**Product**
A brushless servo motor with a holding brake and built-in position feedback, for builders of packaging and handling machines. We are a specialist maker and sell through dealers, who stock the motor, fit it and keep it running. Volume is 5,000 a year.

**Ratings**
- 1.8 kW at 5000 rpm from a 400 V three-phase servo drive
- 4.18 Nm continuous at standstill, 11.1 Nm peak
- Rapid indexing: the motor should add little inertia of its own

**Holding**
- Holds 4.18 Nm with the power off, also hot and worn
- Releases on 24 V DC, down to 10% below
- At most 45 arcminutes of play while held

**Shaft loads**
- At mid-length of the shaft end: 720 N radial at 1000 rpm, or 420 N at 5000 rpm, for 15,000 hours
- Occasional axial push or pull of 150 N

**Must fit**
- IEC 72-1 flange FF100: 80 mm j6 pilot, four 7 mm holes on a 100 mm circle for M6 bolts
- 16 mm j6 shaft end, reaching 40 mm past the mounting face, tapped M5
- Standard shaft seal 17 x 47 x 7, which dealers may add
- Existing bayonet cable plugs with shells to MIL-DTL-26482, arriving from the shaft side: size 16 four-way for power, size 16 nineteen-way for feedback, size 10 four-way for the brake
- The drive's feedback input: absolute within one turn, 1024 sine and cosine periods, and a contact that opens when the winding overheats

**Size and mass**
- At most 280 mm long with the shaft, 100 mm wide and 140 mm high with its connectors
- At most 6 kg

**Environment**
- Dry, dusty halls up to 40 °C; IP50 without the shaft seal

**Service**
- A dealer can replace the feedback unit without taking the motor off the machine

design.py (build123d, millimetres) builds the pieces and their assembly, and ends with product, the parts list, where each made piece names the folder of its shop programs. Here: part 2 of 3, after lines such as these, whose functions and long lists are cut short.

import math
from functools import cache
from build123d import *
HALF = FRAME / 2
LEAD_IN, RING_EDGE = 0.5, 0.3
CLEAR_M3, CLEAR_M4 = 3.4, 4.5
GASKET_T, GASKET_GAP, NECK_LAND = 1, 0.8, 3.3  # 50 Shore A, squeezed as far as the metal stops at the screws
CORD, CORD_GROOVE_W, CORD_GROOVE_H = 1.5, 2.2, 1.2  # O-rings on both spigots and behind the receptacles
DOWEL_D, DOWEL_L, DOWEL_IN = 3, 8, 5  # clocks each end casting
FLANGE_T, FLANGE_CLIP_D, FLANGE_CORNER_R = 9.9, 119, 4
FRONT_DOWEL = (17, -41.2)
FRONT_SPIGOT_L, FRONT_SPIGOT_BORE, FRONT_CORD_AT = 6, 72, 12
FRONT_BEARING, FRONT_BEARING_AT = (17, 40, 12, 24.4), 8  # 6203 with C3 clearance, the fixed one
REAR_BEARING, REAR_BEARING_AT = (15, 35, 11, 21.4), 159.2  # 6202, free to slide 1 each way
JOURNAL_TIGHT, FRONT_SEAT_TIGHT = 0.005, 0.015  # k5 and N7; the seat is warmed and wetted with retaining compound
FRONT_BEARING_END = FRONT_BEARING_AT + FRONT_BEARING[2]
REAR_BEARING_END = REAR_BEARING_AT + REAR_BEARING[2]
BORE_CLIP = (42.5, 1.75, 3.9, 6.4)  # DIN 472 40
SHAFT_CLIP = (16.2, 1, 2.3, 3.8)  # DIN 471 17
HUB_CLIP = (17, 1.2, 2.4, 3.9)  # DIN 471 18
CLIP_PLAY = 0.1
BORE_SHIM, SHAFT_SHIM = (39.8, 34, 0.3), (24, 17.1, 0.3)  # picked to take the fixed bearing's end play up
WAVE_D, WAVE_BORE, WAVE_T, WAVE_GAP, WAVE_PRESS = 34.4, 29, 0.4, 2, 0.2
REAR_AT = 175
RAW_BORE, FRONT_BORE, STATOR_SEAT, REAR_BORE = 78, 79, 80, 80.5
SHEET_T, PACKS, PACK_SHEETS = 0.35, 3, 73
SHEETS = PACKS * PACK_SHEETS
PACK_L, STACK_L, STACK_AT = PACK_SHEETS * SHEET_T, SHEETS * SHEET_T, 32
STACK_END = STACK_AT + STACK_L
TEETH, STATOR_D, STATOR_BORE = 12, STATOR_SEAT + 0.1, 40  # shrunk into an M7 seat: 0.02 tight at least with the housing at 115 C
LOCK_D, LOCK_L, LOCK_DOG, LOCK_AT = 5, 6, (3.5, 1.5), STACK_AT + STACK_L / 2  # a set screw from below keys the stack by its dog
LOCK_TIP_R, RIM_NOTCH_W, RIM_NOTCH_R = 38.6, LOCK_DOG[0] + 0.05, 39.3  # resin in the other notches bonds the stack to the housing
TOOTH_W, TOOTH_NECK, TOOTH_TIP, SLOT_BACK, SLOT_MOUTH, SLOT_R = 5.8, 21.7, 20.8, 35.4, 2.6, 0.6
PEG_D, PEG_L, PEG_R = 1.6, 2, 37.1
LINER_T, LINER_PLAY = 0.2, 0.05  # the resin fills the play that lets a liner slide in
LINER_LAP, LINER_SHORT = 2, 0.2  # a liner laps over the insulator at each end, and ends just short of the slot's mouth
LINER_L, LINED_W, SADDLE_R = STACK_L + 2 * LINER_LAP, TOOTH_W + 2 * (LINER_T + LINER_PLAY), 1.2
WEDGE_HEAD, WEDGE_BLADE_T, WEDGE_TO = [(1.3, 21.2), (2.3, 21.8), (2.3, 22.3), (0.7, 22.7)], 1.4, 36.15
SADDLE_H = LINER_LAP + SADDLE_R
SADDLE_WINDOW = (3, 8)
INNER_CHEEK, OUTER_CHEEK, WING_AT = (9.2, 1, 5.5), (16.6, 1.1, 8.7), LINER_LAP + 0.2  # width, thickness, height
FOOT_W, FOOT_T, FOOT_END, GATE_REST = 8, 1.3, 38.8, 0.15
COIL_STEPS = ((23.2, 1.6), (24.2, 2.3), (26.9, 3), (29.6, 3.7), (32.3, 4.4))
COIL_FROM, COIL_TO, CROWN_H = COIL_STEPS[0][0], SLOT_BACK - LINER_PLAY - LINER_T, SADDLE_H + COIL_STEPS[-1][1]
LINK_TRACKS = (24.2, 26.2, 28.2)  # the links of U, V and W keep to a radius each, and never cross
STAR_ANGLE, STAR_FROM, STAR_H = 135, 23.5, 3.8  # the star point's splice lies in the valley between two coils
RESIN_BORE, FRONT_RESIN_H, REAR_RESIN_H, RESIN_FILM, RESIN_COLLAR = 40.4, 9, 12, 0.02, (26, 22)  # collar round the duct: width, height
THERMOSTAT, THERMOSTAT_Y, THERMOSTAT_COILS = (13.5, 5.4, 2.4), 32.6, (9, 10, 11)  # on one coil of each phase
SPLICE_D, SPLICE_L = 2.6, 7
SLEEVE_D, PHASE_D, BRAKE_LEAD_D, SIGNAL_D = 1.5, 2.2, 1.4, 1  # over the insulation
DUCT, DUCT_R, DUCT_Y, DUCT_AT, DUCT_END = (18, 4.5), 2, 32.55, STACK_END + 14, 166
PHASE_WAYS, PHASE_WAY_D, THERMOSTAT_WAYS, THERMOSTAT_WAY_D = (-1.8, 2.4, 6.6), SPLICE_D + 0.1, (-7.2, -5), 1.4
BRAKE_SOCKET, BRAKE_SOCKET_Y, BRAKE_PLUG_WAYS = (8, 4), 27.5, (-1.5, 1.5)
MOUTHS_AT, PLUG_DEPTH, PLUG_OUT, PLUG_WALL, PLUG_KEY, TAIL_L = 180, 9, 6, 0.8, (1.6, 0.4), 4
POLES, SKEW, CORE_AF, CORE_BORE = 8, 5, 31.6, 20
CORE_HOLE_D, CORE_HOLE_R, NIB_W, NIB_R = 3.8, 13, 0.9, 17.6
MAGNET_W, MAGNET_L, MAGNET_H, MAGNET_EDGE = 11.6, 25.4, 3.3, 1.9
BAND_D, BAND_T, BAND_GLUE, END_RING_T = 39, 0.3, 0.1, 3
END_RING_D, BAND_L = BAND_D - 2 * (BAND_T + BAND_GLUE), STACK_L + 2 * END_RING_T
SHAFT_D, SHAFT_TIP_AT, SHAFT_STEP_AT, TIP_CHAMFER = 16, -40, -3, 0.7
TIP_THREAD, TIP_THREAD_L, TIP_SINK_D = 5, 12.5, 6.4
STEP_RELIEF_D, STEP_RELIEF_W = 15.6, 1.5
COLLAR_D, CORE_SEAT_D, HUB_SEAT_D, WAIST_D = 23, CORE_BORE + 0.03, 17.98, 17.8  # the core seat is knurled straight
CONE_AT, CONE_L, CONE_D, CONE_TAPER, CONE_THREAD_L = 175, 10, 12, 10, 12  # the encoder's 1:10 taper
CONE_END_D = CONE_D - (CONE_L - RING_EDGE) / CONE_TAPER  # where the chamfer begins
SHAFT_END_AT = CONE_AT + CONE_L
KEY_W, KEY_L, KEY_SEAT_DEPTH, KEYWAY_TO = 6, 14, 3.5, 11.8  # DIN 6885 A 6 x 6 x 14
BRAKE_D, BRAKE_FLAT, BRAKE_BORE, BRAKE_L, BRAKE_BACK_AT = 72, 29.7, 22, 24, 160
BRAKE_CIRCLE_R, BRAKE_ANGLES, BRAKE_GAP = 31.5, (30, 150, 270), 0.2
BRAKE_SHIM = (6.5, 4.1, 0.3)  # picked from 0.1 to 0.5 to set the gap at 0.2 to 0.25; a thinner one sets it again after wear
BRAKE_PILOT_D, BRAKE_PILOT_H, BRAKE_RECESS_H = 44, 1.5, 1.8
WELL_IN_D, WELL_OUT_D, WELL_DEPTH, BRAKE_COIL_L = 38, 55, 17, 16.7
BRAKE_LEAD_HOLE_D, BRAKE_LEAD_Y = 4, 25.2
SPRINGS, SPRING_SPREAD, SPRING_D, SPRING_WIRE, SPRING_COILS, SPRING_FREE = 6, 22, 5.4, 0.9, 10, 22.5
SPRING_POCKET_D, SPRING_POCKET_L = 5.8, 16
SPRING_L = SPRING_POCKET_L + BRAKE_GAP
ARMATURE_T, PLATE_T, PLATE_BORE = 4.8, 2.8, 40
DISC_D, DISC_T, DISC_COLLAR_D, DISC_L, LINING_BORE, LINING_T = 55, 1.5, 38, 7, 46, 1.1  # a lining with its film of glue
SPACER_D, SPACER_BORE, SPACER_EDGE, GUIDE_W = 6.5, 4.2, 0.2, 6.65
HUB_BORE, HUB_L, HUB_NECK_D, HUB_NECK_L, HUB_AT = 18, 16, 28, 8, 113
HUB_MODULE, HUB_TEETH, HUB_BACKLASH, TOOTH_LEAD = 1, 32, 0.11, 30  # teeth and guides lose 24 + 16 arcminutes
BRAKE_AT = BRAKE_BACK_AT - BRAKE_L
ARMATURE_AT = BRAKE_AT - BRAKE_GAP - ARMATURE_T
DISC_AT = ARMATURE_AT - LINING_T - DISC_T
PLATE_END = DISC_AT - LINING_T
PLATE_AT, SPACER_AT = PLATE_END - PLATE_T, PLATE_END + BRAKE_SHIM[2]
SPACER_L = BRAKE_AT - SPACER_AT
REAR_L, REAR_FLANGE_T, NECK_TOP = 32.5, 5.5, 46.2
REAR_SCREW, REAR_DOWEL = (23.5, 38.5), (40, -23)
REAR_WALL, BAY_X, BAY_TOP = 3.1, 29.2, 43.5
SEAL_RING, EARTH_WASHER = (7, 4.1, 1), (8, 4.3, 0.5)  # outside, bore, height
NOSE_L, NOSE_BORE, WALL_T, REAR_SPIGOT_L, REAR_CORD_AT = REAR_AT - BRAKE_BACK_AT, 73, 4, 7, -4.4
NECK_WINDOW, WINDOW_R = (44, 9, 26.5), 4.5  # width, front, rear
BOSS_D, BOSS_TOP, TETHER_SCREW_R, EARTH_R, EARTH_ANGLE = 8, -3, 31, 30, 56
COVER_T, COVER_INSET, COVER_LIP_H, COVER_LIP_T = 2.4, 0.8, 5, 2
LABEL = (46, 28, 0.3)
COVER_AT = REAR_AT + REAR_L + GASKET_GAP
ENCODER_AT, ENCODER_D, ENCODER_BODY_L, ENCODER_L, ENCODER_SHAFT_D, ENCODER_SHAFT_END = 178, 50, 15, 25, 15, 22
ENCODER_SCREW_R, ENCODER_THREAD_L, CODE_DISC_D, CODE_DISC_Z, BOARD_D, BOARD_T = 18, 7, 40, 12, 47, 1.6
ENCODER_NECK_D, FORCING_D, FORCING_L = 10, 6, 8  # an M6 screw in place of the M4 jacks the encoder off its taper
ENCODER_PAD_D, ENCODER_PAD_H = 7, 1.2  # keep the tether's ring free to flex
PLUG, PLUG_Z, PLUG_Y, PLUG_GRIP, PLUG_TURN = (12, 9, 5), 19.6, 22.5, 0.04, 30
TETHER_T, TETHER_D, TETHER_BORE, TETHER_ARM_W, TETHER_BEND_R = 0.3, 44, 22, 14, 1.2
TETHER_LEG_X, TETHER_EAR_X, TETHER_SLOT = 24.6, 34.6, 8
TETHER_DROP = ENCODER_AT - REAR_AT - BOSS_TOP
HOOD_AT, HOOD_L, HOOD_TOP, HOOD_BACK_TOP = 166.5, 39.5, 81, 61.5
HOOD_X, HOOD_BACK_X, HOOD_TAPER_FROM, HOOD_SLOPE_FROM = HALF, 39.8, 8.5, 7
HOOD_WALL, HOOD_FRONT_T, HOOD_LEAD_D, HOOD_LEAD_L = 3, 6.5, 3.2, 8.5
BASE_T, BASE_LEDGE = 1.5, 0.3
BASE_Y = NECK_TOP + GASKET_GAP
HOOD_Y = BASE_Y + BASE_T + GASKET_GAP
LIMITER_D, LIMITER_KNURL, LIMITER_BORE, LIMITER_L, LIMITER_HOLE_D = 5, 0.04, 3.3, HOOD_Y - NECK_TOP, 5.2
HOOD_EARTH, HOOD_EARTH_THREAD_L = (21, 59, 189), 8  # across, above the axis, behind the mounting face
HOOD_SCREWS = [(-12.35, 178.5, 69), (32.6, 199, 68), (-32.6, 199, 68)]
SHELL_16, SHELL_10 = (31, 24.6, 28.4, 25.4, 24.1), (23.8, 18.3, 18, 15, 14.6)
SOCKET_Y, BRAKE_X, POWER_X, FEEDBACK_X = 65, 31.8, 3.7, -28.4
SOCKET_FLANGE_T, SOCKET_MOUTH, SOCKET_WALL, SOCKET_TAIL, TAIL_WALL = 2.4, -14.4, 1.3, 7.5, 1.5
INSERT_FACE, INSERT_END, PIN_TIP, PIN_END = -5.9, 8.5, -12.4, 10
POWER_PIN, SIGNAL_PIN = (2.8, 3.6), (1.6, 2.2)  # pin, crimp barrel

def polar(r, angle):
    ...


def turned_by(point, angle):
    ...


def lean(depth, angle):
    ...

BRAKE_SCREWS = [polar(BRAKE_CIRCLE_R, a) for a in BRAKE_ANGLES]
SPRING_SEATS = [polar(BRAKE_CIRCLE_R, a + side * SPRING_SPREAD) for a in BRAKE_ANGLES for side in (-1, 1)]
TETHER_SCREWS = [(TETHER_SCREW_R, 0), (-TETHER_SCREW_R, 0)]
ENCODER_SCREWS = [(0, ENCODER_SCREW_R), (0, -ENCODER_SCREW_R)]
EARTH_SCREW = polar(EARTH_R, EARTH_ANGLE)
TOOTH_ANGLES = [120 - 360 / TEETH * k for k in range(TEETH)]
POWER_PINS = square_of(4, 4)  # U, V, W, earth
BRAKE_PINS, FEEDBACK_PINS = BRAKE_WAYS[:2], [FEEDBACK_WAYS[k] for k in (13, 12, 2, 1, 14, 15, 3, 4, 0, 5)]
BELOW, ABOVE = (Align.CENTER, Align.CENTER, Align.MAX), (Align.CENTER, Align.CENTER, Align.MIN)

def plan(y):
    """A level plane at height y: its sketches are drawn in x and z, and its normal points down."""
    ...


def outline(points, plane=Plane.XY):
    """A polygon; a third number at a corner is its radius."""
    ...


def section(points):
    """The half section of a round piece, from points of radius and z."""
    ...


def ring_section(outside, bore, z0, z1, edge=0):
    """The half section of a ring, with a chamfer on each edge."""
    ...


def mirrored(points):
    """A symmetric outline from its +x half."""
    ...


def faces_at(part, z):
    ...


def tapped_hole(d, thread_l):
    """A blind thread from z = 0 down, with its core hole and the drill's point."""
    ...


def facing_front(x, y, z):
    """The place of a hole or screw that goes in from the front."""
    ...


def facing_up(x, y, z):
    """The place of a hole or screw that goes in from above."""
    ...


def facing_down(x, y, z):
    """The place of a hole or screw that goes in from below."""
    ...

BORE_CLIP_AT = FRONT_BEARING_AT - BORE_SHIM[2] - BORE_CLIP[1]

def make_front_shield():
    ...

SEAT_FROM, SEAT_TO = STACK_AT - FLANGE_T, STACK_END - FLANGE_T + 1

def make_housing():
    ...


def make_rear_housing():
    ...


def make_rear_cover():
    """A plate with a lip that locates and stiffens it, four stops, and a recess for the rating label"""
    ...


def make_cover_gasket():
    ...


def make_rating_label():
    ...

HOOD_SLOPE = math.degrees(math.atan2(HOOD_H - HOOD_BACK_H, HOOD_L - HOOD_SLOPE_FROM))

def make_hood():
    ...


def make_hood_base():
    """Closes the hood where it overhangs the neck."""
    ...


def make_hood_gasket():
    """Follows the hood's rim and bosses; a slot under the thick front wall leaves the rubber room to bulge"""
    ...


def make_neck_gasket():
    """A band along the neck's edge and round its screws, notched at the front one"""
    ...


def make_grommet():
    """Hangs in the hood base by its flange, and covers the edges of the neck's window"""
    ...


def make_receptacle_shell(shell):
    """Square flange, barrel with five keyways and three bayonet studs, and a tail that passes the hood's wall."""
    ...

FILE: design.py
def make_receptacle_insert(shell, ways, pin, shrouded=False):
    bore, tail = shell[3] / 2 - SOCKET_WALL, shell[4] / 2 - TAIL_WALL
    with BuildPart() as insert:
        revolve(section([(0, INSERT_FACE), (bore, INSERT_FACE), (bore, -SOCKET_FLANGE_T), (tail, -SOCKET_FLANGE_T), (tail, INSERT_END),
                         (0, INSERT_END)]), Axis.Z)
        if shrouded:
            with BuildSketch(Plane.XY.offset(INSERT_FACE)):
                Circle(bore - 1.4)
                with Locations(ways):
                    Circle(3.5, mode=Mode.SUBTRACT)
                with PolarLocations(8, 4):
                    Circle(1.2, mode=Mode.SUBTRACT)
            extrude(amount=PIN_TIP - 0.5 - INSERT_FACE)
        with Locations(ways):
            Hole(pin[1] / 2)
    return insert.part


def make_contact(pin):
    tip, barrel = pin[0] / 2, pin[1] / 2
    with BuildPart() as contact:
        revolve(section([(0, PIN_TIP), (tip, PIN_TIP, 0.8 * tip), (tip, INSERT_FACE), (barrel, INSERT_FACE),
                         (barrel, PIN_END), (0, PIN_END)]), Axis.Z)
    return contact.part


# ---------------------------------------------------------------- stator
HALF_PITCH = 180 / TEETH
INNER_CHEEK_Y, OUTER_CHEEK_Y = COIL_FROM - INNER_CHEEK[1] / 2, SLOT_BACK + OUTER_CHEEK[1] / 2
DUCT_L = DUCT_END - DUCT_AT
DUCT_WAYS = [*((x, PHASE_WAY_D, PHASE_D) for x in PHASE_WAYS), *((x, THERMOSTAT_WAY_D, SIGNAL_D) for x in THERMOSTAT_WAYS)]
# Places on the rear coil ends, from the stack's end
THERMOSTAT_SEATS = [Rot(0, 0, TOOTH_ANGLES[k] - 90) * Pos(0, THERMOSTAT_Y, CROWN_H) for k in THERMOSTAT_COILS]
STAR_SEAT = Rot(0, 0, STAR_ANGLE) * Pos(STAR_FROM, 0, STAR_H) * Rot(0, 90, 0)


def on_tooth(x, y):
    """A point of the tooth that lies on the -x side of a slot, seen with the slot upright."""
    return turned_by((x, y), HALF_PITCH)


def slot_corners():
    mouth = SLOT_MOUTH / 2
    half = [(-mouth, STATOR_BORE / 2 - 1), (-mouth, TOOTH_TIP), (*on_tooth(TOOTH_W / 2, TOOTH_NECK), SLOT_R),
            (*on_tooth(TOOTH_W / 2, SLOT_BACK), SLOT_R),
            (0, SLOT_BACK / math.cos(math.radians(HALF_PITCH)), SLOT_R)]
    return mirrored(half)


def rim_notch(k):
    """The notch in the rim behind a tooth, counted from the bottom; the set screw stands in the first."""
    corners = mirrored([(RIM_NOTCH_W / 2, -STATOR_D / 2 - 0.4, 0.2), (RIM_NOTCH_W / 2, -(RIM_NOTCH_R if k else LOCK_TIP_R), 0.2)])
    return [(*turned_by(p, 360 / TEETH * k), p[2]) for p in corners]


def make_stator_lamination():
    """One closed ring, wound by a needle through the slot mouths."""
    with BuildPart() as sheet:
        with BuildSketch():
            Circle(STATOR_D / 2)
            Circle(STATOR_BORE / 2, mode=Mode.SUBTRACT)
            with PolarLocations(0, TEETH, HALF_PITCH):
                add(outline(slot_corners()), mode=Mode.SUBTRACT)
            with PolarLocations(PEG_R, TEETH):
                Circle(PEG_D / 2, mode=Mode.SUBTRACT)
            add([outline(rim_notch(k)) for k in range(TEETH)], mode=Mode.SUBTRACT)
        extrude(amount=SHEET_T)
    return sheet.part


def liner_corners():
    """The slot's wall that the liner covers, from under one tooth's shoe round to under the other's."""
    tip, *rest = (Vector(p[:2]) for p in slot_corners()[1:5])
    return mirrored([(p.X, p.Y) for p in (tip + (rest[0] - tip).normalized() * LINER_SHORT, *rest)])


def make_slot_liner():
    """Folded film that lines the whole slot: from the first turn it is 2.8 along the film to bare iron."""
    with BuildPart() as liner:
        with BuildSketch():
            with BuildLine():
                FilletPolyline(*liner_corners(), radius=SLOT_R)
                offset(amount=LINER_PLAY, side=Side.RIGHT, closed=False)
                offset(amount=LINER_T, side=Side.RIGHT)
            make_face()
        extrude(amount=LINER_L, dir=(0, 0, 1))
    return liner.part


def wedge_corners():
    return mirrored([*WEDGE_HEAD, (WEDGE_BLADE_T / 2, WEDGE_TO)])


def make_slot_wedge():
    """Slid in after winding: its head shuts the slot over the liner's lips, and its blade parts the two phases in the needle's lane."""
    with BuildPart() as wedge:
        extrude(outline(wedge_corners()), amount=LINER_L)
    return wedge.part


def make_tooth_insulator():
    """Sits on a tooth's end: a saddle with a window, a cheek on each side of the coil, and a foot with its peg."""
    with BuildPart() as cap:
        saddle = mirrored([(TOOTH_W / 2, 0), (TOOTH_W / 2 - lean(SADDLE_H, 1), SADDLE_H, SADDLE_R)])
        extrude(outline(saddle, plan(OUTER_CHEEK_Y)), amount=OUTER_CHEEK_Y - INNER_CHEEK_Y)
        # The inner cheek stands on a post, and its wings reach over the ends of the liners
        with Locations((0, INNER_CHEEK_Y)):
            Box(TOOTH_W, INNER_CHEEK[1], WING_AT, align=ABOVE)
        for y, z, (width, thickness, height) in ((INNER_CHEEK_Y, WING_AT, INNER_CHEEK), (OUTER_CHEEK_Y, 0, OUTER_CHEEK)):
            with BuildSketch(Plane.XY.offset(z)):
                with Locations((0, y)):
                    RectangleRounded(width, thickness, 0.4)
            extrude(amount=height - z, taper=1)
        extrude(outline(mirrored([(FOOT_W / 2, OUTER_CHEEK_Y), (FOOT_W / 2 - 1.5, FOOT_END, 1)])), amount=FOOT_T, taper=1)
        with BuildSketch():
            with Locations((0, (COIL_FROM + COIL_TO) / 2)):
                RectangleRounded(*SADDLE_WINDOW, 0.8)
        extrude(amount=SADDLE_H, taper=1, mode=Mode.SUBTRACT)
        with Locations((0, PEG_R)):
            Cone(PEG_D / 2 - 0.1, PEG_D / 2 - 0.03, PEG_L, align=BELOW)
    return cap.part


def make_coil(hollow=True):
    """In steps along the tooth; each holds one layer more than the one nearer the bore."""
    with BuildPart() as coil:
        for y, build in COIL_STEPS:
            with BuildSketch(plan(COIL_TO)):
                with Locations((0, STACK_L / 2)):
                    RectangleRounded(LINED_W + 2 * build, STACK_L + 2 * (SADDLE_H + build), SADDLE_R + build)
                    if hollow:
                        RectangleRounded(LINED_W, STACK_L + 2 * SADDLE_H, SADDLE_R, mode=Mode.SUBTRACT)
            extrude(amount=COIL_TO - y)
    return coil.part


def make_potting(rim):
    """Heat-conducting resin over the coil ends, out to the housing's bore; what it fills of the slots is left out"""
    with BuildPart() as tooth:
        add(Pos(0, 0, -STACK_L) * make_coil(hollow=False))
        for y, size in ((INNER_CHEEK_Y, INNER_CHEEK), (OUTER_CHEEK_Y, OUTER_CHEEK)):
            with Locations((0, y)):
                Box(*size, align=ABOVE)
        with Locations((0, COIL_TO)):
            for width, end, height in ((FOOT_W, FOOT_END + GATE_REST, FOOT_T), (OUTER_CHEEK[0], SLOT_BACK, CROWN_H)):
                Box(width, end - COIL_TO, height, align=(Align.CENTER, Align.MIN, Align.MIN))
    with BuildPart() as resin:
        revolve(section([(RESIN_BORE / 2, 0), *((d / 2 - RESIN_FILM, z) for d, z in rim), (RESIN_BORE / 2, rim[-1][1])]), Axis.Z)
        with BuildSketch():
            Circle(slot_corners()[4][1])
            Circle(TOOTH_TIP, mode=Mode.SUBTRACT)
        extrude(amount=WING_AT + RESIN_FILM, mode=Mode.SUBTRACT)
        with PolarLocations(0, TEETH):
            add(tooth.part, mode=Mode.SUBTRACT)
    return resin.part


def make_front_potting():
    return make_potting([(FRONT_BORE, 0), (FRONT_BORE, FRONT_RESIN_H)])


def make_rear_potting():
    """Buries the links, the star point, the thermostats and the duct's mouth, and runs down the notches in the stack's rim."""
    seat, (width, height) = SEAT_TO + FLANGE_T - STACK_END, RESIN_COLLAR
    with BuildPart() as resin:
        add(make_potting([(STATOR_SEAT, 0), (STATOR_SEAT, seat), (REAR_BORE, seat + 1), (REAR_BORE, REAR_RESIN_H)]))
        with BuildSketch(Plane.XY.offset(REAR_RESIN_H)):
            Circle(REAR_BORE / 2 - RESIN_FILM)
            with Locations((0, DUCT_Y - DUCT[1] / 2 + 0.2)):
                Rectangle(width, HALF, align=(Align.CENTER, Align.MIN), mode=Mode.INTERSECT)
        extrude(amount=height - REAR_RESIN_H)
        extrude(Pos(0, DUCT_Y, DUCT_AT - STACK_END) * duct_outline(RESIN_FILM), amount=height, mode=Mode.SUBTRACT)
        with BuildSketch():
            add([outline(rim_notch(k)) for k in range(1, TEETH)])
            offset(amount=-RESIN_FILM)
            Circle(STATOR_SEAT / 2 - RESIN_FILM, mode=Mode.INTERSECT)
        extrude(amount=-STACK_L)
        with Locations(THERMOSTAT_SEATS):
            Box(*THERMOSTAT, align=ABOVE, mode=Mode.SUBTRACT)
        with Locations(STAR_SEAT):
            Cylinder(SPLICE_D / 2 + RESIN_FILM, SPLICE_L, align=ABOVE, mode=Mode.SUBTRACT)
            Box(STAR_H, SPLICE_D + 2 * RESIN_FILM, SPLICE_L, align=(Align.MIN, Align.CENTER, Align.MIN), mode=Mode.SUBTRACT)
    return resin.part


def make_thermostat():
    with BuildPart() as switch:
        Box(*THERMOSTAT, align=ABOVE)
        fillet(switch.edges().filter_by(Axis.X), 0.6)
    return switch.part


def duct_outline(wider=0):
    with BuildSketch() as sketch:
        RectangleRounded(DUCT[0] + 2 * wider, DUCT[1] + 2 * wider, DUCT_R + wider)
    return sketch.sketch


def make_lead_duct():
    """A tray with its floor toward the brake: each lead is pressed into a groove, which widens for splice and socket at the ends."""
    with BuildPart() as duct:
        extrude(duct_outline(), amount=DUCT_L)
        for x, wide, lead in DUCT_WAYS:
            for width, z, length in ((lead, 0, DUCT_L), (wide, 0, SPLICE_L), (wide, DUCT_L - TAIL_L, TAIL_L)):
                with BuildSketch(Plane.XY.offset(z)):
                    with Locations((x, DUCT[1] / 2)):
                        SlotCenterToCenter(DUCT[1], width, rotation=90)
                extrude(amount=length, mode=Mode.SUBTRACT)
    return duct.part


def plug_nose(size, smaller=0):
    """What enters a socket, with a key off the middle."""
    width, height = (side - 2 * PLUG_WALL - smaller for side in size)
    with BuildSketch() as sketch:
        RectangleRounded(width, height, 1)
        with Locations((PLUG_KEY[0] / 2, height / 2)):
            Rectangle(PLUG_KEY[0] - smaller, 2 * PLUG_KEY[1])
    return sketch.sketch


def make_socket(size, radius, length, tails):
    """A keyed socket with a chamfered mouth, on tails given by place and diameter."""
    with BuildPart() as socket:
        with BuildSketch():
            RectangleRounded(*size, radius)
        extrude(amount=length)
        chamfer(faces_at(socket, length).edges(), RING_EDGE)
        extrude(Pos(0, 0, length) * plug_nose(size, PLUG_GRIP), amount=-PLUG_DEPTH, mode=Mode.SUBTRACT)
        for x, y, d in tails:
            with Locations((x, y)):
                Cylinder(d / 2, TAIL_L, align=BELOW)
    return socket.part


def make_stator_socket():
    return make_socket(DUCT, DUCT_R, MOUTHS_AT - DUCT_END, [(x, 0, d - 0.1) for x, d, _ in DUCT_WAYS])


def make_brake_socket():
    return make_socket(BRAKE_SOCKET, 1, MOUTHS_AT - BRAKE_BACK_AT, [(0, BRAKE_LEAD_Y - BRAKE_SOCKET_Y, BRAKE_LEAD_HOLE_D - 0.1)])


def make_plug(size):
    with BuildPart() as plug:
        with BuildSketch():
            RectangleRounded(*size, 1)
        extrude(amount=PLUG_OUT)
        extrude(plug_nose(size), amount=-PLUG_DEPTH)
    return plug.part


def make_splice():
    with BuildPart() as splice:
        revolve(section([(0, 0), (SPLICE_D / 2, 0, 0.5), (SPLICE_D / 2, SPLICE_L, 0.5), (0, SPLICE_L)]), Axis.Z)
    return splice.part


# ---------------------------------------------------------------- rotor
HUB_END, COLLAR_END = HUB_AT + HUB_L, STACK_AT - END_RING_T
FRONT_JOURNAL_R, REAR_JOURNAL_R = ((bearing[0] + JOURNAL_TIGHT) / 2 for bearing in (FRONT_BEARING, REAR_BEARING))
# The shaft's outside, radius and z, from each end up to the collar
SHAFT_FRONT = [
    (SHAFT_D / 2 - TIP_CHAMFER, SHAFT_TIP_AT), (SHAFT_D / 2, SHAFT_TIP_AT + TIP_CHAMFER), (SHAFT_D / 2, SHAFT_STEP_AT),
    (FRONT_JOURNAL_R - 0.15, SHAFT_STEP_AT), (FRONT_JOURNAL_R, SHAFT_STEP_AT + 0.4),
    (FRONT_JOURNAL_R, FRONT_BEARING_END), (COLLAR_D / 2 - LEAD_IN, FRONT_BEARING_END), (COLLAR_D / 2, FRONT_BEARING_END + LEAD_IN)]
SHAFT_REAR = [
    (CONE_END_D / 2 - RING_EDGE, SHAFT_END_AT), (CONE_END_D / 2, SHAFT_END_AT - RING_EDGE),
    (CONE_D / 2, CONE_AT), (CONE_D / 2, CONE_AT - 1.5),
    (REAR_JOURNAL_R - LEAD_IN, CONE_AT - 1.5), (REAR_JOURNAL_R, CONE_AT - 2.5),
    (REAR_JOURNAL_R, REAR_BEARING_AT), (WAIST_D / 2, REAR_BEARING_AT), (WAIST_D / 2, HUB_END + 4), (HUB_SEAT_D / 2, HUB_END + 3),
    (HUB_SEAT_D / 2, HUB_AT),
    (CORE_SEAT_D / 2 - 0.3, HUB_AT), (CORE_SEAT_D / 2, HUB_AT - 1.5), (CORE_SEAT_D / 2, COLLAR_END), (COLLAR_D / 2, COLLAR_END)]
SHAFT_CLIP_AT = FRONT_BEARING_AT - SHAFT_SHIM[2] - SHAFT_CLIP[1]
# The two circlip grooves and the relief at the step: diameter, from, to
SHAFT_GROOVES = [(SHAFT_CLIP[0], SHAFT_CLIP_AT, SHAFT_CLIP_AT + SHAFT_CLIP[1] + CLIP_PLAY),
                 (HUB_CLIP[0], HUB_END, HUB_END + HUB_CLIP[1] + CLIP_PLAY),
                 (STEP_RELIEF_D, SHAFT_STEP_AT - STEP_RELIEF_W, SHAFT_STEP_AT)]
KEY_AT, KEY_FLOOR = HUB_AT + HUB_L / 2, HUB_BORE / 2 - KEY_SEAT_DEPTH


def key_outline(y, z):
    with BuildSketch(plan(y)) as sketch:
        with Locations((0, z)):
            SlotOverall(KEY_L, KEY_W, rotation=90)
    return sketch.sketch


def make_shaft():
    with BuildPart() as shaft:
        revolve(section([(0, SHAFT_TIP_AT), *SHAFT_FRONT, *SHAFT_REAR[::-1], (0, SHAFT_END_AT)]), Axis.Z)
        for d, z0, z1 in SHAFT_GROOVES:
            revolve(ring_section(COLLAR_D, d, z0, z1), Axis.Z, mode=Mode.SUBTRACT)
        extrude(key_outline(KEY_FLOOR, KEY_AT), amount=-KEY_W, mode=Mode.SUBTRACT)
        for place, d, length, sink in ((facing_front(0, 0, SHAFT_TIP_AT), TIP_THREAD, TIP_THREAD_L, TIP_SINK_D),
                                       (Pos(0, 0, SHAFT_END_AT), 4, CONE_THREAD_L, TIP_THREAD)):
            with Locations(place):
                add(tapped_hole(d, length), mode=Mode.SUBTRACT)
                Cone(0, sink / 2, lean(sink / 2, 60), align=BELOW, mode=Mode.SUBTRACT)
    return shaft.part


def make_key():
    with BuildPart() as key:
        extrude(key_outline(0, 0), amount=-KEY_W)
    return key.part


def rotor_corners():
    """An octagon with a nib at each corner, which sets the magnets apart."""
    corner = CORE_AF / 2 / math.cos(math.pi / POLES)
    root = corner - lean(NIB_W / 2, 180 / POLES)
    nib = [(root, -NIB_W / 2), (NIB_R, -NIB_W / 2, 0.2), (NIB_R, NIB_W / 2, 0.2), (root, NIB_W / 2)]
    return [(*turned_by(p, 360 / POLES * (k + 0.5)), *p[2:]) for k in range(POLES) for p in nib]


def make_rotor_lamination():
    with BuildPart() as sheet:
        with BuildSketch():
            add(outline(rotor_corners()))
            Circle(CORE_BORE / 2, mode=Mode.SUBTRACT)
            with PolarLocations(CORE_HOLE_R, POLES):
                Circle(CORE_HOLE_D / 2, mode=Mode.SUBTRACT)
        extrude(amount=SHEET_T)
    return sheet.part


def make_magnet():
    half = MAGNET_W / 2
    with BuildPart() as magnet:
        with BuildSketch():
            with BuildLine():
                Polyline((MAGNET_EDGE, half), (0, half), (0, -half), (MAGNET_EDGE, -half))
                ThreePointArc((MAGNET_EDGE, -half), (MAGNET_H, 0), (MAGNET_EDGE, half))
            make_face()
        extrude(amount=MAGNET_L)
    return magnet.part


def make_ring(outside, bore, length, edge=0):
    with BuildPart() as ring:
        revolve(ring_section(outside, bore, 0, length, edge), Axis.Z)
    return ring.part


def make_end_ring():
    """Closes the rotor stack, carries the band and takes the balancing cuts."""
    return make_ring(END_RING_D, CORE_BORE, END_RING_T, RING_EDGE)


def make_magnet_band():
    return make_ring(BAND_D, BAND_D - 2 * BAND_T, BAND_L)


# ---------------------------------------------------------------- brake
def brake_outline(bore):
    """Round, with a flat on top that passes under the lead duct."""
    with BuildSketch() as sketch:
        Circle(BRAKE_D / 2)
        with Locations((0, BRAKE_FLAT)):
            Rectangle(BRAKE_D, BRAKE_D, align=(Align.CENTER, Align.MIN), mode=Mode.SUBTRACT)
        fillet(sketch.vertices(), 4)
        Circle(bore / 2, mode=Mode.SUBTRACT)
    return sketch.sketch


def make_brake_body():
    with BuildPart() as body:
        extrude(brake_outline(BRAKE_BORE), amount=BRAKE_L)
        revolve(ring_section(WELL_OUT_D, WELL_IN_D, 0, WELL_DEPTH), Axis.Z, mode=Mode.SUBTRACT)
        with Locations((0, 0, BRAKE_L)):
            Cylinder(BRAKE_PILOT_D / 2, BRAKE_RECESS_H, align=BELOW, mode=Mode.SUBTRACT)
        with Locations(SPRING_SEATS):
            Cylinder(SPRING_POCKET_D / 2, SPRING_POCKET_L, align=ABOVE, mode=Mode.SUBTRACT)
        with Locations(BRAKE_SCREWS):
            Hole(4 / 2)
        with Locations((0, BRAKE_LEAD_Y)):
            Hole(BRAKE_LEAD_HOLE_D / 2)
    return body.part


def make_brake_coil():
    """1340 turns of 0.3 wire, 48 ohms, potted."""
    return make_ring(WELL_OUT_D - 0.2, WELL_IN_D + 0.2, BRAKE_COIL_L, 0.4)


def make_brake_spring():
    return make_ring(SPRING_D, SPRING_D - 2 * SPRING_WIRE, SPRING_L)


def make_armature():
    """Three notches slide on the spacers and take the braking torque."""
    with BuildPart() as plate:
        with BuildSketch():
            add(brake_outline(BRAKE_BORE))
            for angle in BRAKE_ANGLES:
                with Locations(polar(BRAKE_CIRCLE_R + GUIDE_W, angle)):
                    SlotCenterToCenter(2 * GUIDE_W, GUIDE_W, rotation=angle, mode=Mode.SUBTRACT)
        extrude(amount=ARMATURE_T)
    return plate.part


def make_counterplate():
    with BuildPart() as plate:
        extrude(brake_outline(PLATE_BORE), amount=PLATE_T)
        with Locations(BRAKE_SCREWS):
            Hole(CLEAR_M4 / 2)
    return plate.part


def make_brake_spacer():
    return make_ring(SPACER_D, SPACER_BORE, SPACER_L, SPACER_EDGE)


def spline_outline(root, tip, thicker):
    """The hub's involute teeth between two radii, made thicker by so much on the pitch circle."""
    pitch = HUB_MODULE * HUB_TEETH / 2
    base = pitch * math.cos(math.radians(20))

    def half_angle(r):
        involute = [math.tan(a) - a for a in (math.radians(20), math.acos(min(base / r, 1)))]
        return math.degrees((math.pi * HUB_MODULE / 2 + thicker) / (2 * pitch) + involute[0] - involute[1])

    step, radii = 360 / HUB_TEETH, (root, pitch, tip)
    with BuildSketch() as sketch:
        with BuildLine():
            for k in range(HUB_TEETH):
                rising, falling = ([polar(r, k * step + side * half_angle(r)) for r in radii] for side in (-1, 1))
                ThreePointArc(*rising)
                Line(rising[-1], falling[-1])
                ThreePointArc(*falling[::-1])
                Line(falling[0], polar(root, (k + 1) * step - half_angle(root)))
        make_face()
    return sketch.sketch


HUB_PITCH_R = HUB_MODULE * HUB_TEETH / 2
DISC_BORE_R, DISC_ROOT_R = HUB_PITCH_R - 0.8 * HUB_MODULE, HUB_PITCH_R + 1.15 * HUB_MODULE
# Cones over the whole depth of the teeth lead hub and disc into each other: radius and z
LEAD_FROM, LEAD_TO = HUB_PITCH_R - 1.5 * HUB_MODULE, HUB_PITCH_R + 1.5 * HUB_MODULE
LEAD_DEPTH, DISC_FRONT = lean(LEAD_TO - LEAD_FROM, TOOTH_LEAD), DISC_T - DISC_L
HUB_LEAD = [(LEAD_FROM, HUB_L), (LEAD_TO, HUB_L - LEAD_DEPTH)]
DISC_LEAD = [(LEAD_TO, DISC_FRONT), (LEAD_FROM, DISC_FRONT + LEAD_DEPTH)]


def make_brake_hub():
    with BuildPart() as hub:
        extrude(Pos(0, 0, HUB_NECK_L) * spline_outline(HUB_PITCH_R - 1.25 * HUB_MODULE, HUB_PITCH_R + HUB_MODULE, 0),
                amount=HUB_L - HUB_NECK_L)
        Cylinder(HUB_NECK_D / 2, HUB_NECK_L, align=ABOVE)
        revolve(section([(0, 0), (HUB_BORE / 2 + RING_EDGE, 0), (HUB_BORE / 2, RING_EDGE), (HUB_BORE / 2, HUB_L), (0, HUB_L)]),
                Axis.Z, mode=Mode.SUBTRACT)
        revolve(section([*HUB_LEAD, (LEAD_TO, HUB_L)]), Axis.Z, mode=Mode.SUBTRACT)
        Box(KEYWAY_TO, KEY_W, HUB_L, align=(Align.MIN, Align.CENTER, Align.MIN), mode=Mode.SUBTRACT)
    return hub.part


def disc_teeth():
    return spline_outline(DISC_BORE_R, DISC_ROOT_R, HUB_BACKLASH)

def make_brake_disc():
    """Floats on the hub's teeth; its long collar keeps it square to the shaft."""
    with BuildPart() as disc:
        revolve(section([(0, DISC_FRONT), (DISC_COLLAR_D / 2, DISC_FRONT), (DISC_COLLAR_D / 2, 0), (DISC_D / 2, 0), (DISC_D / 2, DISC_T),
                         (0, DISC_T)]), Axis.Z)
        extrude(disc_teeth(), amount=DISC_L, both=True, mode=Mode.SUBTRACT)
        revolve(section([*DISC_LEAD, (LEAD_FROM, DISC_FRONT)]), Axis.Z, mode=Mode.SUBTRACT)
    return disc.part


def make_brake_lining():
    return make_ring(DISC_D, LINING_BORE, LINING_T)


# ---------------------------------------------------------------- encoder
def make_encoder_body():
    r, bore, face = ENCODER_D / 2, ENCODER_SHAFT_D / 2 + 0.03, ENCODER_PAD_H
    with BuildPart() as body:
        revolve(section([(bore, face), (r - LEAD_IN, face), (r, face + LEAD_IN), (r, ENCODER_BODY_L), (r - 2.5, ENCODER_BODY_L),
                         (r - 2.5, CODE_DISC_Z - 2), (bore, CODE_DISC_Z - 2)]), Axis.Z)
        with Locations(ENCODER_SCREWS):
            Cylinder(ENCODER_PAD_D / 2, face, align=ABOVE)
        with Locations([facing_front(x, y, 0) for x, y in ENCODER_SCREWS]):
            add(tapped_hole(3, ENCODER_THREAD_L), mode=Mode.SUBTRACT)
    return body.part


def make_encoder_shaft():
    """Hollow shaft on the motor's taper, with the code disc, and a forcing thread in its neck."""
    r, foot, top = ENCODER_SHAFT_D / 2, CONE_AT + 0.5 - ENCODER_AT, SHAFT_END_AT + 1 - ENCODER_AT
    taper = 1 / (2 * CONE_TAPER)
    cone = [(CONE_D / 2 - taper * (z + ENCODER_AT - CONE_AT), z) for z in (top, foot)]
    neck, end = ENCODER_NECK_D / 2, ENCODER_SHAFT_END
    with BuildPart() as shaft:
        revolve(section([(r, foot), (r, end - 4), (neck, end - 4), (neck, end), (FORCING_D / 2, end), (FORCING_D / 2, top), *cone]),
                Axis.Z)
        revolve(ring_section(CODE_DISC_D, ENCODER_SHAFT_D, CODE_DISC_Z, CODE_DISC_Z + 1), Axis.Z)
    return shaft.part


def make_encoder_board():
    """Ring-shaped board with its scanning chips and the socket."""
    with BuildPart() as board:
        revolve(ring_section(BOARD_D, ENCODER_SHAFT_D + 3, ENCODER_BODY_L, ENCODER_BODY_L + BOARD_T), Axis.Z)
        with Locations((0, 0, ENCODER_BODY_L + BOARD_T)):
            with PolarLocations(16, 5, 150, 300):
                Box(7, 7, 1.4, align=ABOVE)
            with Locations((0, PLUG_Y - 2)):
                Box(PLUG[0] + 2, 9, PLUG[2] + 1.5, align=ABOVE)
        with Locations((0, PLUG_Y + PLUG[1] / 2, PLUG_Z)):
            Box(PLUG[0] - PLUG_GRIP, *PLUG[1:], mode=Mode.SUBTRACT)
        with Locations((0, PLUG_Y + PLUG[1] / 2, PLUG_Z + PLUG[2] / 2)):
            Box(2, PLUG[1], 1, mode=Mode.SUBTRACT)
    return board.part


def make_encoder_cap():
    r, hole, wall = ENCODER_D / 2, ENCODER_NECK_D / 2 + 0.4, 0.8
    with BuildPart() as cap:
        revolve(section([
            (r, ENCODER_BODY_L), (r, ENCODER_L, 1.5), (11, ENCODER_L), (hole, ENCODER_L - 2.5),
            (hole, ENCODER_L - 2.5 - wall), (11, ENCODER_L - wall),
            (r - wall, ENCODER_L - wall, 0.7), (r - wall, ENCODER_BODY_L)]), Axis.Z)
        with Locations((0, r, ENCODER_BODY_L)):
            Box(PLUG[0] + 2.4, 8, BOARD_T + PLUG[2] + 1.7, align=ABOVE, mode=Mode.SUBTRACT)
    return cap.part


def make_encoder_plug():
    with BuildPart() as plug:
        Box(*PLUG)
        with Locations((0, 0, PLUG[2] / 2)):
            Box(2, PLUG[1], 1)
    return plug.part


def make_tether():
    """A ring on the encoder, and two cranked arms with slotted ears: stiff in torsion, soft along the shaft."""
    t, r, x, low = TETHER_T, TETHER_BEND_R, TETHER_LEG_X, TETHER_T - TETHER_DROP
    arm = [(TETHER_BORE / 2 + 2, 0), (x, 0, r), (x, low, r + t), (TETHER_EAR_X, low), (TETHER_EAR_X, low + t), (x + t, low + t, r),
           (x + t, t, r + t), (TETHER_BORE / 2 + 2, t)]
    with BuildPart() as tether:
        revolve(ring_section(TETHER_D, TETHER_BORE, 0, t), Axis.Z)
        for side in (1, -1):
            extrude(outline([(side * p[0], *p[1:]) for p in arm], Plane.XZ), amount=TETHER_ARM_W / 2, both=True)
        with BuildSketch():
            with Locations(TETHER_SCREWS):
                SlotOverall(TETHER_SLOT, CLEAR_M3, rotation=90)
            with Locations(ENCODER_SCREWS):
                Circle(CLEAR_M3 / 2)
        extrude(amount=TETHER_DROP, both=True, mode=Mode.SUBTRACT)
    return tether.part


# ---------------------------------------------------------------- standard parts
def make_inner_ring(bearing):
    return make_ring(bearing[3], bearing[0], bearing[2], 0.3)


def make_outer_ring(bearing):
    """The outer ring with the balls and a shield sunk in each face."""
    _, outside, width, inner = bearing
    with BuildPart() as ring:
        revolve(ring_section(outside, inner + 0.5, 0, width, 0.3), Axis.Z)
        for z in (0, width - 0.4):
            revolve(ring_section(outside - 6, inner, z, z + 0.4), Axis.Z, mode=Mode.SUBTRACT)
    return ring.part


def make_circlip(clip, way):
    """A retaining ring with two eyes at the bottom; way is 1 on a shaft and -1 in a bore."""
    groove, thickness, width, reach = clip
    r = groove / 2
    eye = r + way * reach / 2
    apart = math.degrees((0.55 * reach + (0.5 if way > 0 else 2.5)) / eye)
    with BuildPart() as ring:
        with BuildSketch():
            Circle(max(r, r + way * width))
            Circle(min(r, r + way * width), mode=Mode.SUBTRACT)
            Polygon((0, 0), polar(2 * r, 270 - apart), polar(2 * r, 270 + apart), align=None, mode=Mode.SUBTRACT)
            with Locations([polar(eye + way * 0.05, 270 + side * apart) for side in (1, -1)]):
                Circle(reach / 2)
                Circle(reach / 5, mode=Mode.SUBTRACT)
        extrude(amount=thickness)
    return ring.part


def make_wave_spring():
    rise, r = (WAVE_GAP + WAVE_PRESS - WAVE_T) / 2, (WAVE_D + WAVE_BORE) / 4
    with BuildPart() as spring:
        for wave in range(3):
            for angle in range(120 * wave, 120 * wave + 121, 10):
                z = WAVE_GAP / 2 + rise * math.cos(math.radians(3 * angle))
                with BuildSketch(Plane((*polar(r, angle), z), x_dir=(*polar(1, angle), 0), z_dir=(*polar(1, angle + 90), 0))):
                    Rectangle((WAVE_D - WAVE_BORE) / 2, WAVE_T)
            loft()
    return spring.part


def make_o_ring(bore):
    with BuildPart() as ring:
        Torus((bore + CORD) / 2, CORD / 2)
    return ring.part


def make_dowel():
    with BuildPart() as pin:
        Cylinder(DOWEL_D / 2, DOWEL_L, align=ABOVE)
        chamfer(pin.edges().filter_by(GeomType.CIRCLE), 0.3)
    return pin.part


LUG_T, LUG_REACH, LUG_L = 0.8, 6.5, 8


def make_earth_lug():
    """A flag terminal: its crimp barrel stands beside the eye."""
    with BuildPart() as lug:
        with BuildSketch():
            Circle(BOSS_D / 2)
            Rectangle(LUG_REACH, SPLICE_D, align=(Align.MIN, Align.CENTER))
            Circle(CLEAR_M4 / 2, mode=Mode.SUBTRACT)
        extrude(amount=LUG_T)
        with Locations((LUG_REACH, 0)):
            Cylinder(SPLICE_D / 2, LUG_L, align=ABOVE)
    return lug.part


def shank(d, length):
    return [(0, -length), (0.38 * d, -length), (d / 2, 0.12 * d - length), (d / 2, 0)]


def make_socket_screw(d, length, button=False):
    """ISO 4762, or with a button head ISO 7380."""
    r, h, key = {(3, False): (2.75, 3, 2.5), (4, False): (3.5, 4, 3), (3, True): (2.85, 1.65, 2), (4, True): (3.8, 2.2, 2.5)}[d, button]
    head = [(r, 0), (r, 0.3), (0.8 * r, 0.7 * h), (0.45 * r, h)] if button else [(r, 0), (r, 0.9 * h), (0.9 * r, h)]
    with BuildPart() as screw:
        revolve(section([*shank(d, length), *head, (0, h)]), Axis.Z)
        with BuildSketch(Plane.XY.offset(h)):
            RegularPolygon(key / 2, 6, major_radius=False)
        extrude(amount=-0.55 * h, mode=Mode.SUBTRACT)
    return screw.part


def make_set_screw():
    """ISO 4028, with a short dog point."""
    r, dog, shoulder = LOCK_D / 2, LOCK_DOG[0] / 2, LOCK_DOG[1] - LOCK_L
    with BuildPart() as screw:
        revolve(section([(0, -LOCK_L), (dog, -LOCK_L), (dog, shoulder), (r, shoulder + r - dog), (r, 0), (0, 0)]), Axis.Z)
        with BuildSketch():
            RegularPolygon(r / 2, 6, major_radius=False)
        extrude(amount=-2, mode=Mode.SUBTRACT)
    return screw.part


def make_pan_screw(length):
    """ISO 7045 M3, with a cross recess."""
    r, h = 2.8, 2.4
    with BuildPart() as screw:
        revolve(section([*shank(3, length), (r, 0), (r, h, 1.4), (0, h)]), Axis.Z)
        for angle in (45, 135):
            extrude(Rot(0, 0, angle) * section([(-1.6, h), (-0.5, 0.7), (0.5, 0.7), (1.6, h)]), amount=0.35, both=True, mode=Mode.SUBTRACT)
    return screw.part


# ---------------------------------------------------------------- assembly
MOTOR = Location(Plane.YZ.shift_origin((0, 0, HALF)))  # the motor lies on its housing, with the shaft toward -x


def at(z, x=0, y=0, turn=0, flip=False):
    """A place so far behind the mounting face, across and above the axis; flip turns the piece's z toward the front."""
    return MOTOR * Pos(x, y, z) * Rot(0, 0, turn) * Rot(0, 180 if flip else 0, 0)


def under_hood(top):
    return MOTOR * Pos(0, 0, HOOD_AT) * Location(plan(top))


def spot(x, y, z):
    """A point of the motor's own frame, in the product's."""
    return [z, x, y + HALF]


SQUEEZE, CROWN_AT = (GASKET_T - GASKET_GAP) / 2, STACK_END + CROWN_H
# The two earth lugs, each with its z along its screw
EARTH_SEATS = [Pos(*EARTH_SCREW, REAR_AT + BOSS_TOP) * Rot(0, 0, EARTH_ANGLE - 90), facing_down(*HOOD_EARTH) * Rot(0, 0, 135)]
ENCODER_PLUG_SEAT = Rot(0, 0, PLUG_TURN) * Pos(0, PLUG_Y + PLUG[1] / 2, ENCODER_AT + PLUG_Z)
PHASE_COLOURS = ("brown plastic", "black plastic", "blue plastic")
PHASE_STARTS = ((32.6, 1), (31.1, 3), (32.6, 1))  # where each phase leaves its first coil: radius, rise over the crown
THERMOSTAT_TRACKS = ((35.5, 120, 120), (38, 210, 105))  # radius, from and to
CONTACTS_END, PLUGS_END = HOOD_AT + PIN_END, MOUTHS_AT + PLUG_OUT


def wire(d, finish, corners):
    """A lead along straight runs between corners of the motor's own frame, each bent at 3.3 diameters."""
    points = [Vector(*c) for c in corners]
    ways = [(b - a).normalized() for a, b in zip(points, points[1:])]
    through = [(points[0], ways[0])]
    for corner, before, after in zip(points[1:], ways, ways[1:]):
        reach = 3.3 * d * math.tan(math.radians(before.get_angle(after)) / 2)
        through += [(corner - before * reach, before), (corner + after * reach, after)]
    through.append((points[-1], ways[-1]))
    return {"d": d, "finish": finish, "through": [["frame", spot(*p), [w.Z, w.X, w.Y]] for p, w in through]}


def point_on(seat, x, y, z):
    return tuple((seat * Pos(x, y, z)).position)


def crown(r, angle):
    """Where a wire leaves the rear end of a coil."""
    build = max(build for y, build in COIL_STEPS if y < r + SLEEVE_D / 2)
    return (*polar(r, angle), STACK_END + SADDLE_H + build + SLEEVE_D / 2)


def round_stator(r, start, end, z):
    """Corners at every half tooth, clockwise from one angle to the other."""
    return [(*polar(r, start - k * HALF_PITCH), z) for k in range(int((start - end) / HALF_PITCH) + 1)]


def stator_wiring():
    """The coil ends are sleeved in glass and silicone, joined, and buried in the resin with the thermostats' leads"""
    leads, sleeve, tails = [], "yellow plastic", DUCT_END - TAIL_L
    # Each phase runs on from coil to coil, three teeth further, and from its last coil to the star point
    for k, angle in enumerate(TOOTH_ANGLES):
        r, last = LINK_TRACKS[k % 3], k >= TEETH - 3
        end = STAR_ANGLE - 360 if last else TOOTH_ANGLES[k + 3]
        finish = [(*polar(r, end + 4), CROWN_AT - 0.6), (*polar(r, end), STACK_END + STAR_H + SPLICE_D / 2)] if last else [crown(r, end + 2)]
        track = round_stator(r, angle - HALF_PITCH, end + HALF_PITCH, CROWN_AT)
        leads.append(wire(SLEEVE_D, sleeve, [crown(r, angle - 2), *track, *finish]))
    for x, angle, (r, rise), colour in zip(PHASE_WAYS, TOOTH_ANGLES, PHASE_STARTS, PHASE_COLOURS):
        leads.append(wire(SLEEVE_D, sleeve, [crown(r, angle), (x, DUCT_Y, CROWN_AT + rise), (x, DUCT_Y, DUCT_AT)]))
        leads.append(wire(PHASE_D, colour, [(x, DUCT_Y, DUCT_AT + SPLICE_L), (x, DUCT_Y, tails)]))
    # The three thermostats lie in series
    seats, (length, width, height) = [Pos(0, 0, STACK_END) * seat for seat in THERMOSTAT_SEATS], THERMOSTAT
    ends = [[point_on(seat, side * length / 2, 0, height / 2) for side in (-1, 1)] for seat in seats]
    leads += [wire(SIGNAL_D, "white plastic", [a[1], b[0]]) for a, b in zip(ends, ends[1:])]
    level, starts = CROWN_AT + 3, (ends[-1][1], point_on(seats[0], -length / 3, width / 2, height - SIGNAL_D / 2))
    for x, start, track in zip(THERMOSTAT_WAYS, starts, THERMOSTAT_TRACKS):
        leads.append(wire(SIGNAL_D, "white plastic", [start, *round_stator(*track, level), (x, DUCT_Y, level), (x, DUCT_Y, tails)]))
    return leads


def to_contact(x, y):
    """The last two corners of a lead that reaches a contact from behind, under the hood's slope."""
    room = HOOD_AT + HOOD_SLOPE_FROM + (HOOD_TOP - HOOD_WALL - 2 - y) / math.tan(math.radians(HOOD_SLOPE))
    return [(x, y, min(room, CONTACTS_END + 9)), (x, y, CONTACTS_END)]


def hood_wiring():
    """The hood's harness, from the plugs and lugs up through the grommet to the receptacles' contacts"""
    leads, loop, above = [], REAR_AT + NECK_WINDOW[2] - 4, HOOD_Y + 6
    for x, (u, v), colour in zip(PHASE_WAYS, (POWER_PINS[2], POWER_PINS[1], POWER_PINS[0]), PHASE_COLOURS):
        leads.append(wire(PHASE_D, colour, [
            (x, DUCT_Y, PLUGS_END), (x, DUCT_Y, loop), (x, above, loop), *to_contact(POWER_X + u, SOCKET_Y + v)]))
    # One earth lead runs from its contact into the hood's lug, and the other from there to the rear housing's
    (u, v), (frame, hood) = POWER_PINS[3], (point_on(seat, LUG_REACH, 0, LUG_L) for seat in EARTH_SEATS)
    leads.append(wire(PHASE_D, "green plastic", [
        (POWER_X + u, SOCKET_Y + v, CONTACTS_END), (POWER_X + u, SOCKET_Y + v, CONTACTS_END + 5),
        point_on(EARTH_SEATS[1], LUG_REACH + SPLICE_D / 2, 0, LUG_L / 2)]))
    leads.append(wire(PHASE_D, "green plastic", [hood, (hood[0], BAY_TOP - 3, hood[2]), (*frame[:2], hood[2]), frame]))
    for k, (x, (u, v), colour) in enumerate(zip(BRAKE_PLUG_WAYS, BRAKE_PINS, ("red plastic", "black plastic"))):
        y, z, lane = BRAKE_SOCKET_Y, loop + 1.5 - 2 * k, 12 - k
        leads.append(wire(BRAKE_LEAD_D, colour, [(x / 2, BRAKE_LEAD_Y, end) for end in (BRAKE_AT + WELL_DEPTH, BRAKE_BACK_AT - TAIL_L)]))
        leads.append(wire(BRAKE_LEAD_D, colour, [
            (x, y, PLUGS_END), (x, y, z), (lane, y, z), (lane, above, z), (BRAKE_X - 5, above + 2, z - 2),
            *to_contact(BRAKE_X + u, SOCKET_Y + v)]))
    contacts = [(FEEDBACK_X + u, SOCKET_Y + v) for u, v in FEEDBACK_PINS]
    colours = ("black", "white", "red", "pink", "brown", "grey", "orange", "blue")
    for k, colour in enumerate(colours):
        x, side = 3.6 - 2.4 * (k // 2), (1, -1)[k % 2]
        out = [point_on(ENCODER_PLUG_SEAT, x, PLUG[1] / 2 + reach, side) for reach in (0, 3)]
        leads.append(wire(SIGNAL_D, f"{colour} plastic", [
            *out, (0.7 * x - 15, HOOD_Y + 2, out[0][2] - 1), (x - 21, HOOD_Y + 8, out[0][2] - 6), *to_contact(*contacts[k])]))
    for k, (x, contact) in enumerate(zip(THERMOSTAT_WAYS, contacts[len(colours):])):
        z = PLUGS_END + 4 + 2 * k
        leads.append(wire(SIGNAL_D, "white plastic", [(x, DUCT_Y, PLUGS_END), (x, DUCT_Y, z), (x, above, z), *to_contact(*contact)]))
    return leads


def copies(name, count, first=1):
    return [f"{name}-{k}" for k in range(first, first + count)]


def put(names, way, travel):
    return {"put": [names] if isinstance(names, str) else names, "from": way, "travel": travel}


def made(folder, material, finish, **words):
    return {"folder": folder, "material": material, "finish": finish, **words}


def bought(name, material, finish, grams, **words):
    return {"bought": name, "material": material, "finish": finish, "grams": grams, **words}


FRONT, REAR, TOP, BOTTOM = [-1, 0, 0], [1, 0, 0], [0, 0, 1], [0, 0, -1]

if __name__ == "__main__":
    stator_sheet, rotor_sheet, magnet = make_stator_lamination(), make_rotor_lamination(), make_magnet()
    insulator, liner, wedge, coil, thermostat = make_tooth_insulator(), make_slot_liner(), make_slot_wedge(), make_coil(), make_thermostat()
    end_ring, lining, splice, dowel, seal_ring = make_end_ring(), make_brake_lining(), make_splice(), make_dowel(), make_ring(*SEAL_RING)
    spring, spacer, power_pin, signal_pin = make_brake_spring(), make_brake_spacer(), make_contact(POWER_PIN), make_contact(SIGNAL_PIN)
    big_shell, big_ring, brake_shim = make_receptacle_shell(SHELL_16), make_o_ring(24), make_ring(*BRAKE_SHIM)
    limiter, lug, lug_washer = make_ring(LIMITER_D + LIMITER_KNURL, LIMITER_BORE, LIMITER_L, 0.2), make_earth_lug(), make_ring(*EARTH_WASHER)
    m4x12, m4x16 = make_socket_screw(4, 12), make_socket_screw(4, 16)
    m4x8, m4x20, m3x6 = make_socket_screw(4, 8, True), make_socket_screw(4, 20, True), make_socket_screw(3, 6, True)
    pan_6, pan_8, pan_30 = make_pan_screw(6), make_pan_screw(8), make_pan_screw(30)
    assembly = Compound(children=[
        at(FLANGE_T) * make_housing(),  # Housing-1
        at(0) * make_front_shield(),  # Front shield-1
        at(REAR_AT) * make_rear_housing(),  # Rear housing-1
        at(COVER_AT) * make_rear_cover(),  # Rear cover-1
        at(REAR_AT + REAR_L - SQUEEZE) * make_cover_gasket(),  # Cover gasket-1
        at(COVER_AT + COVER_T - LABEL[2]) * make_rating_label(),  # Rating label-1
        at(HOOD_AT, y=HOOD_Y) * make_hood(),  # Hood-1
        under_hood(HOOD_Y + SQUEEZE) * make_hood_gasket(),  # Hood gasket-1
        under_hood(BASE_Y + BASE_T) * make_hood_base(),  # Hood base-1
        under_hood(BASE_Y + SQUEEZE) * make_neck_gasket(),  # Neck gasket-1
        *[MOTOR * facing_up(x, NECK_TOP, z) * limiter for x, z, _ in HOOD_SCREWS],  # Compression limiter
        at(REAR_AT, y=BASE_Y + BASE_T) * make_grommet(),  # Grommet-1
        at(FRONT_CORD_AT) * make_o_ring(76),  # Front O-ring-1
        at(REAR_AT + REAR_CORD_AT) * make_o_ring(78),  # Rear O-ring-1
        at(FLANGE_T + DOWEL_IN - DOWEL_L, *FRONT_DOWEL) * dowel,  # Dowel-1
        at(REAR_AT - DOWEL_IN, *REAR_DOWEL) * dowel,  # Dowel-2
        *[at(STACK_AT + k * SHEET_T) * stator_sheet for k in range(SHEETS)],  # Stator lamination
        *[at(STACK_AT - LINER_LAP, turn=a - 90 - HALF_PITCH) * liner for a in TOOTH_ANGLES],  # Slot liner
        *[at(STACK_AT - LINER_LAP, turn=a - 90 - HALF_PITCH) * wedge for a in TOOTH_ANGLES],  # Slot wedge
        *[at(z, turn=a - 90, flip=z == STACK_AT) * insulator for z in (STACK_AT, STACK_END) for a in TOOTH_ANGLES],  # Tooth insulator
        *[at(STACK_AT, turn=a - 90) * coil for a in TOOTH_ANGLES],  # Coil
        at(STACK_AT, flip=True) * make_front_potting(),  # Front potting-1
        at(STACK_END) * make_rear_potting(),  # Rear potting-1
        MOTOR * facing_down(0, -LOCK_TIP_R - LOCK_L, LOCK_AT) * make_set_screw(),  # Stator screw-1
        *[at(STACK_END) * seat * thermostat for seat in THERMOSTAT_SEATS],  # Thermostat
        *[at(DUCT_AT, x, DUCT_Y) * splice for x in PHASE_WAYS],  # Splice
        at(STACK_END) * STAR_SEAT * splice,  # Splice-4
        at(DUCT_AT, y=DUCT_Y) * make_lead_duct(),  # Lead duct-1
        at(DUCT_END, y=DUCT_Y) * make_stator_socket(),  # Stator socket-1
        at(MOUTHS_AT, y=DUCT_Y) * make_plug(DUCT),  # Stator plug-1
        at(0) * make_shaft(),  # Shaft-1
        *[at(z) * end_ring for z in (COLLAR_END, STACK_END)],  # End ring
        *[at(STACK_AT + k * SHEET_T, turn=SKEW * (k // PACK_SHEETS - 1)) * rotor_sheet for k in range(SHEETS)],  # Rotor lamination
        *[at(STACK_AT + (n + 0.5) * PACK_L - MAGNET_L / 2, turn=SKEW * (n - 1) + 360 / POLES * k) * Pos(CORE_AF / 2, 0) * magnet for n in range(PACKS) for k in range(POLES)],  # Magnet
        at(COLLAR_END) * make_magnet_band(),  # Magnet band-1
        at(FRONT_BEARING_AT) * make_inner_ring(FRONT_BEARING),  # Front bearing inner ring-1
        at(FRONT_BEARING_AT) * make_outer_ring(FRONT_BEARING),  # Front bearing outer ring-1
        at(REAR_BEARING_AT) * make_inner_ring(REAR_BEARING),  # Rear bearing inner ring-1
        at(REAR_BEARING_AT) * make_outer_ring(REAR_BEARING),  # Rear bearing outer ring-1
        at(BORE_CLIP_AT) * make_circlip(BORE_CLIP, -1),  # Bore circlip-1
        at(SHAFT_CLIP_AT) * make_circlip(SHAFT_CLIP, 1),  # Shaft circlip-1
        at(FRONT_BEARING_AT - BORE_SHIM[2]) * make_ring(*BORE_SHIM),  # Bore shim-1
        at(FRONT_BEARING_AT - SHAFT_SHIM[2]) * make_ring(*SHAFT_SHIM),  # Shaft shim-1
        at(HUB_END) * make_circlip(HUB_CLIP, 1),  # Hub circlip-1
        at(REAR_BEARING_END) * make_wave_spring(),  # Wave spring-1
        at(KEY_AT, y=KEY_FLOOR) * make_key(),  # Key-1
        at(HUB_AT, turn=90) * make_brake_hub(),  # Brake hub-1
        at(DISC_AT) * make_brake_disc(),  # Brake disc-1
        *[at(z) * lining for z in (PLATE_END, DISC_AT + DISC_T)],  # Brake lining
        at(PLATE_AT) * make_counterplate(),  # Counterplate-1
        at(ARMATURE_AT) * make_armature(),  # Armature-1
        at(BRAKE_AT) * make_brake_body(),  # Brake body-1
        at(BRAKE_AT + WELL_DEPTH - BRAKE_COIL_L) * make_brake_coil(),  # Brake coil-1
        *[at(BRAKE_AT - BRAKE_GAP, *p) * spring for p in SPRING_SEATS],  # Brake spring
        *[at(SPACER_AT, *p) * spacer for p in BRAKE_SCREWS],  # Brake spacer
        *[at(PLATE_END, *p) * brake_shim for p in BRAKE_SCREWS],  # Brake shim
        at(BRAKE_BACK_AT, y=BRAKE_SOCKET_Y) * make_brake_socket(),  # Brake socket-1
        at(MOUTHS_AT, y=BRAKE_SOCKET_Y) * make_plug(BRAKE_SOCKET),  # Brake plug-1
        at(ENCODER_AT) * make_encoder_body(),  # Encoder body-1
        at(ENCODER_AT) * make_encoder_shaft(),  # Encoder shaft-1
        at(ENCODER_AT, turn=PLUG_TURN) * make_encoder_board(),  # Encoder board-1
        at(ENCODER_AT, turn=PLUG_TURN) * make_encoder_cap(),  # Encoder cap-1
        MOTOR * ENCODER_PLUG_SEAT * make_encoder_plug(),  # Encoder plug-1
        at(ENCODER_AT - TETHER_T) * make_tether(),  # Tether-1
        *[MOTOR * seat * lug for seat in EARTH_SEATS],  # Earth lug
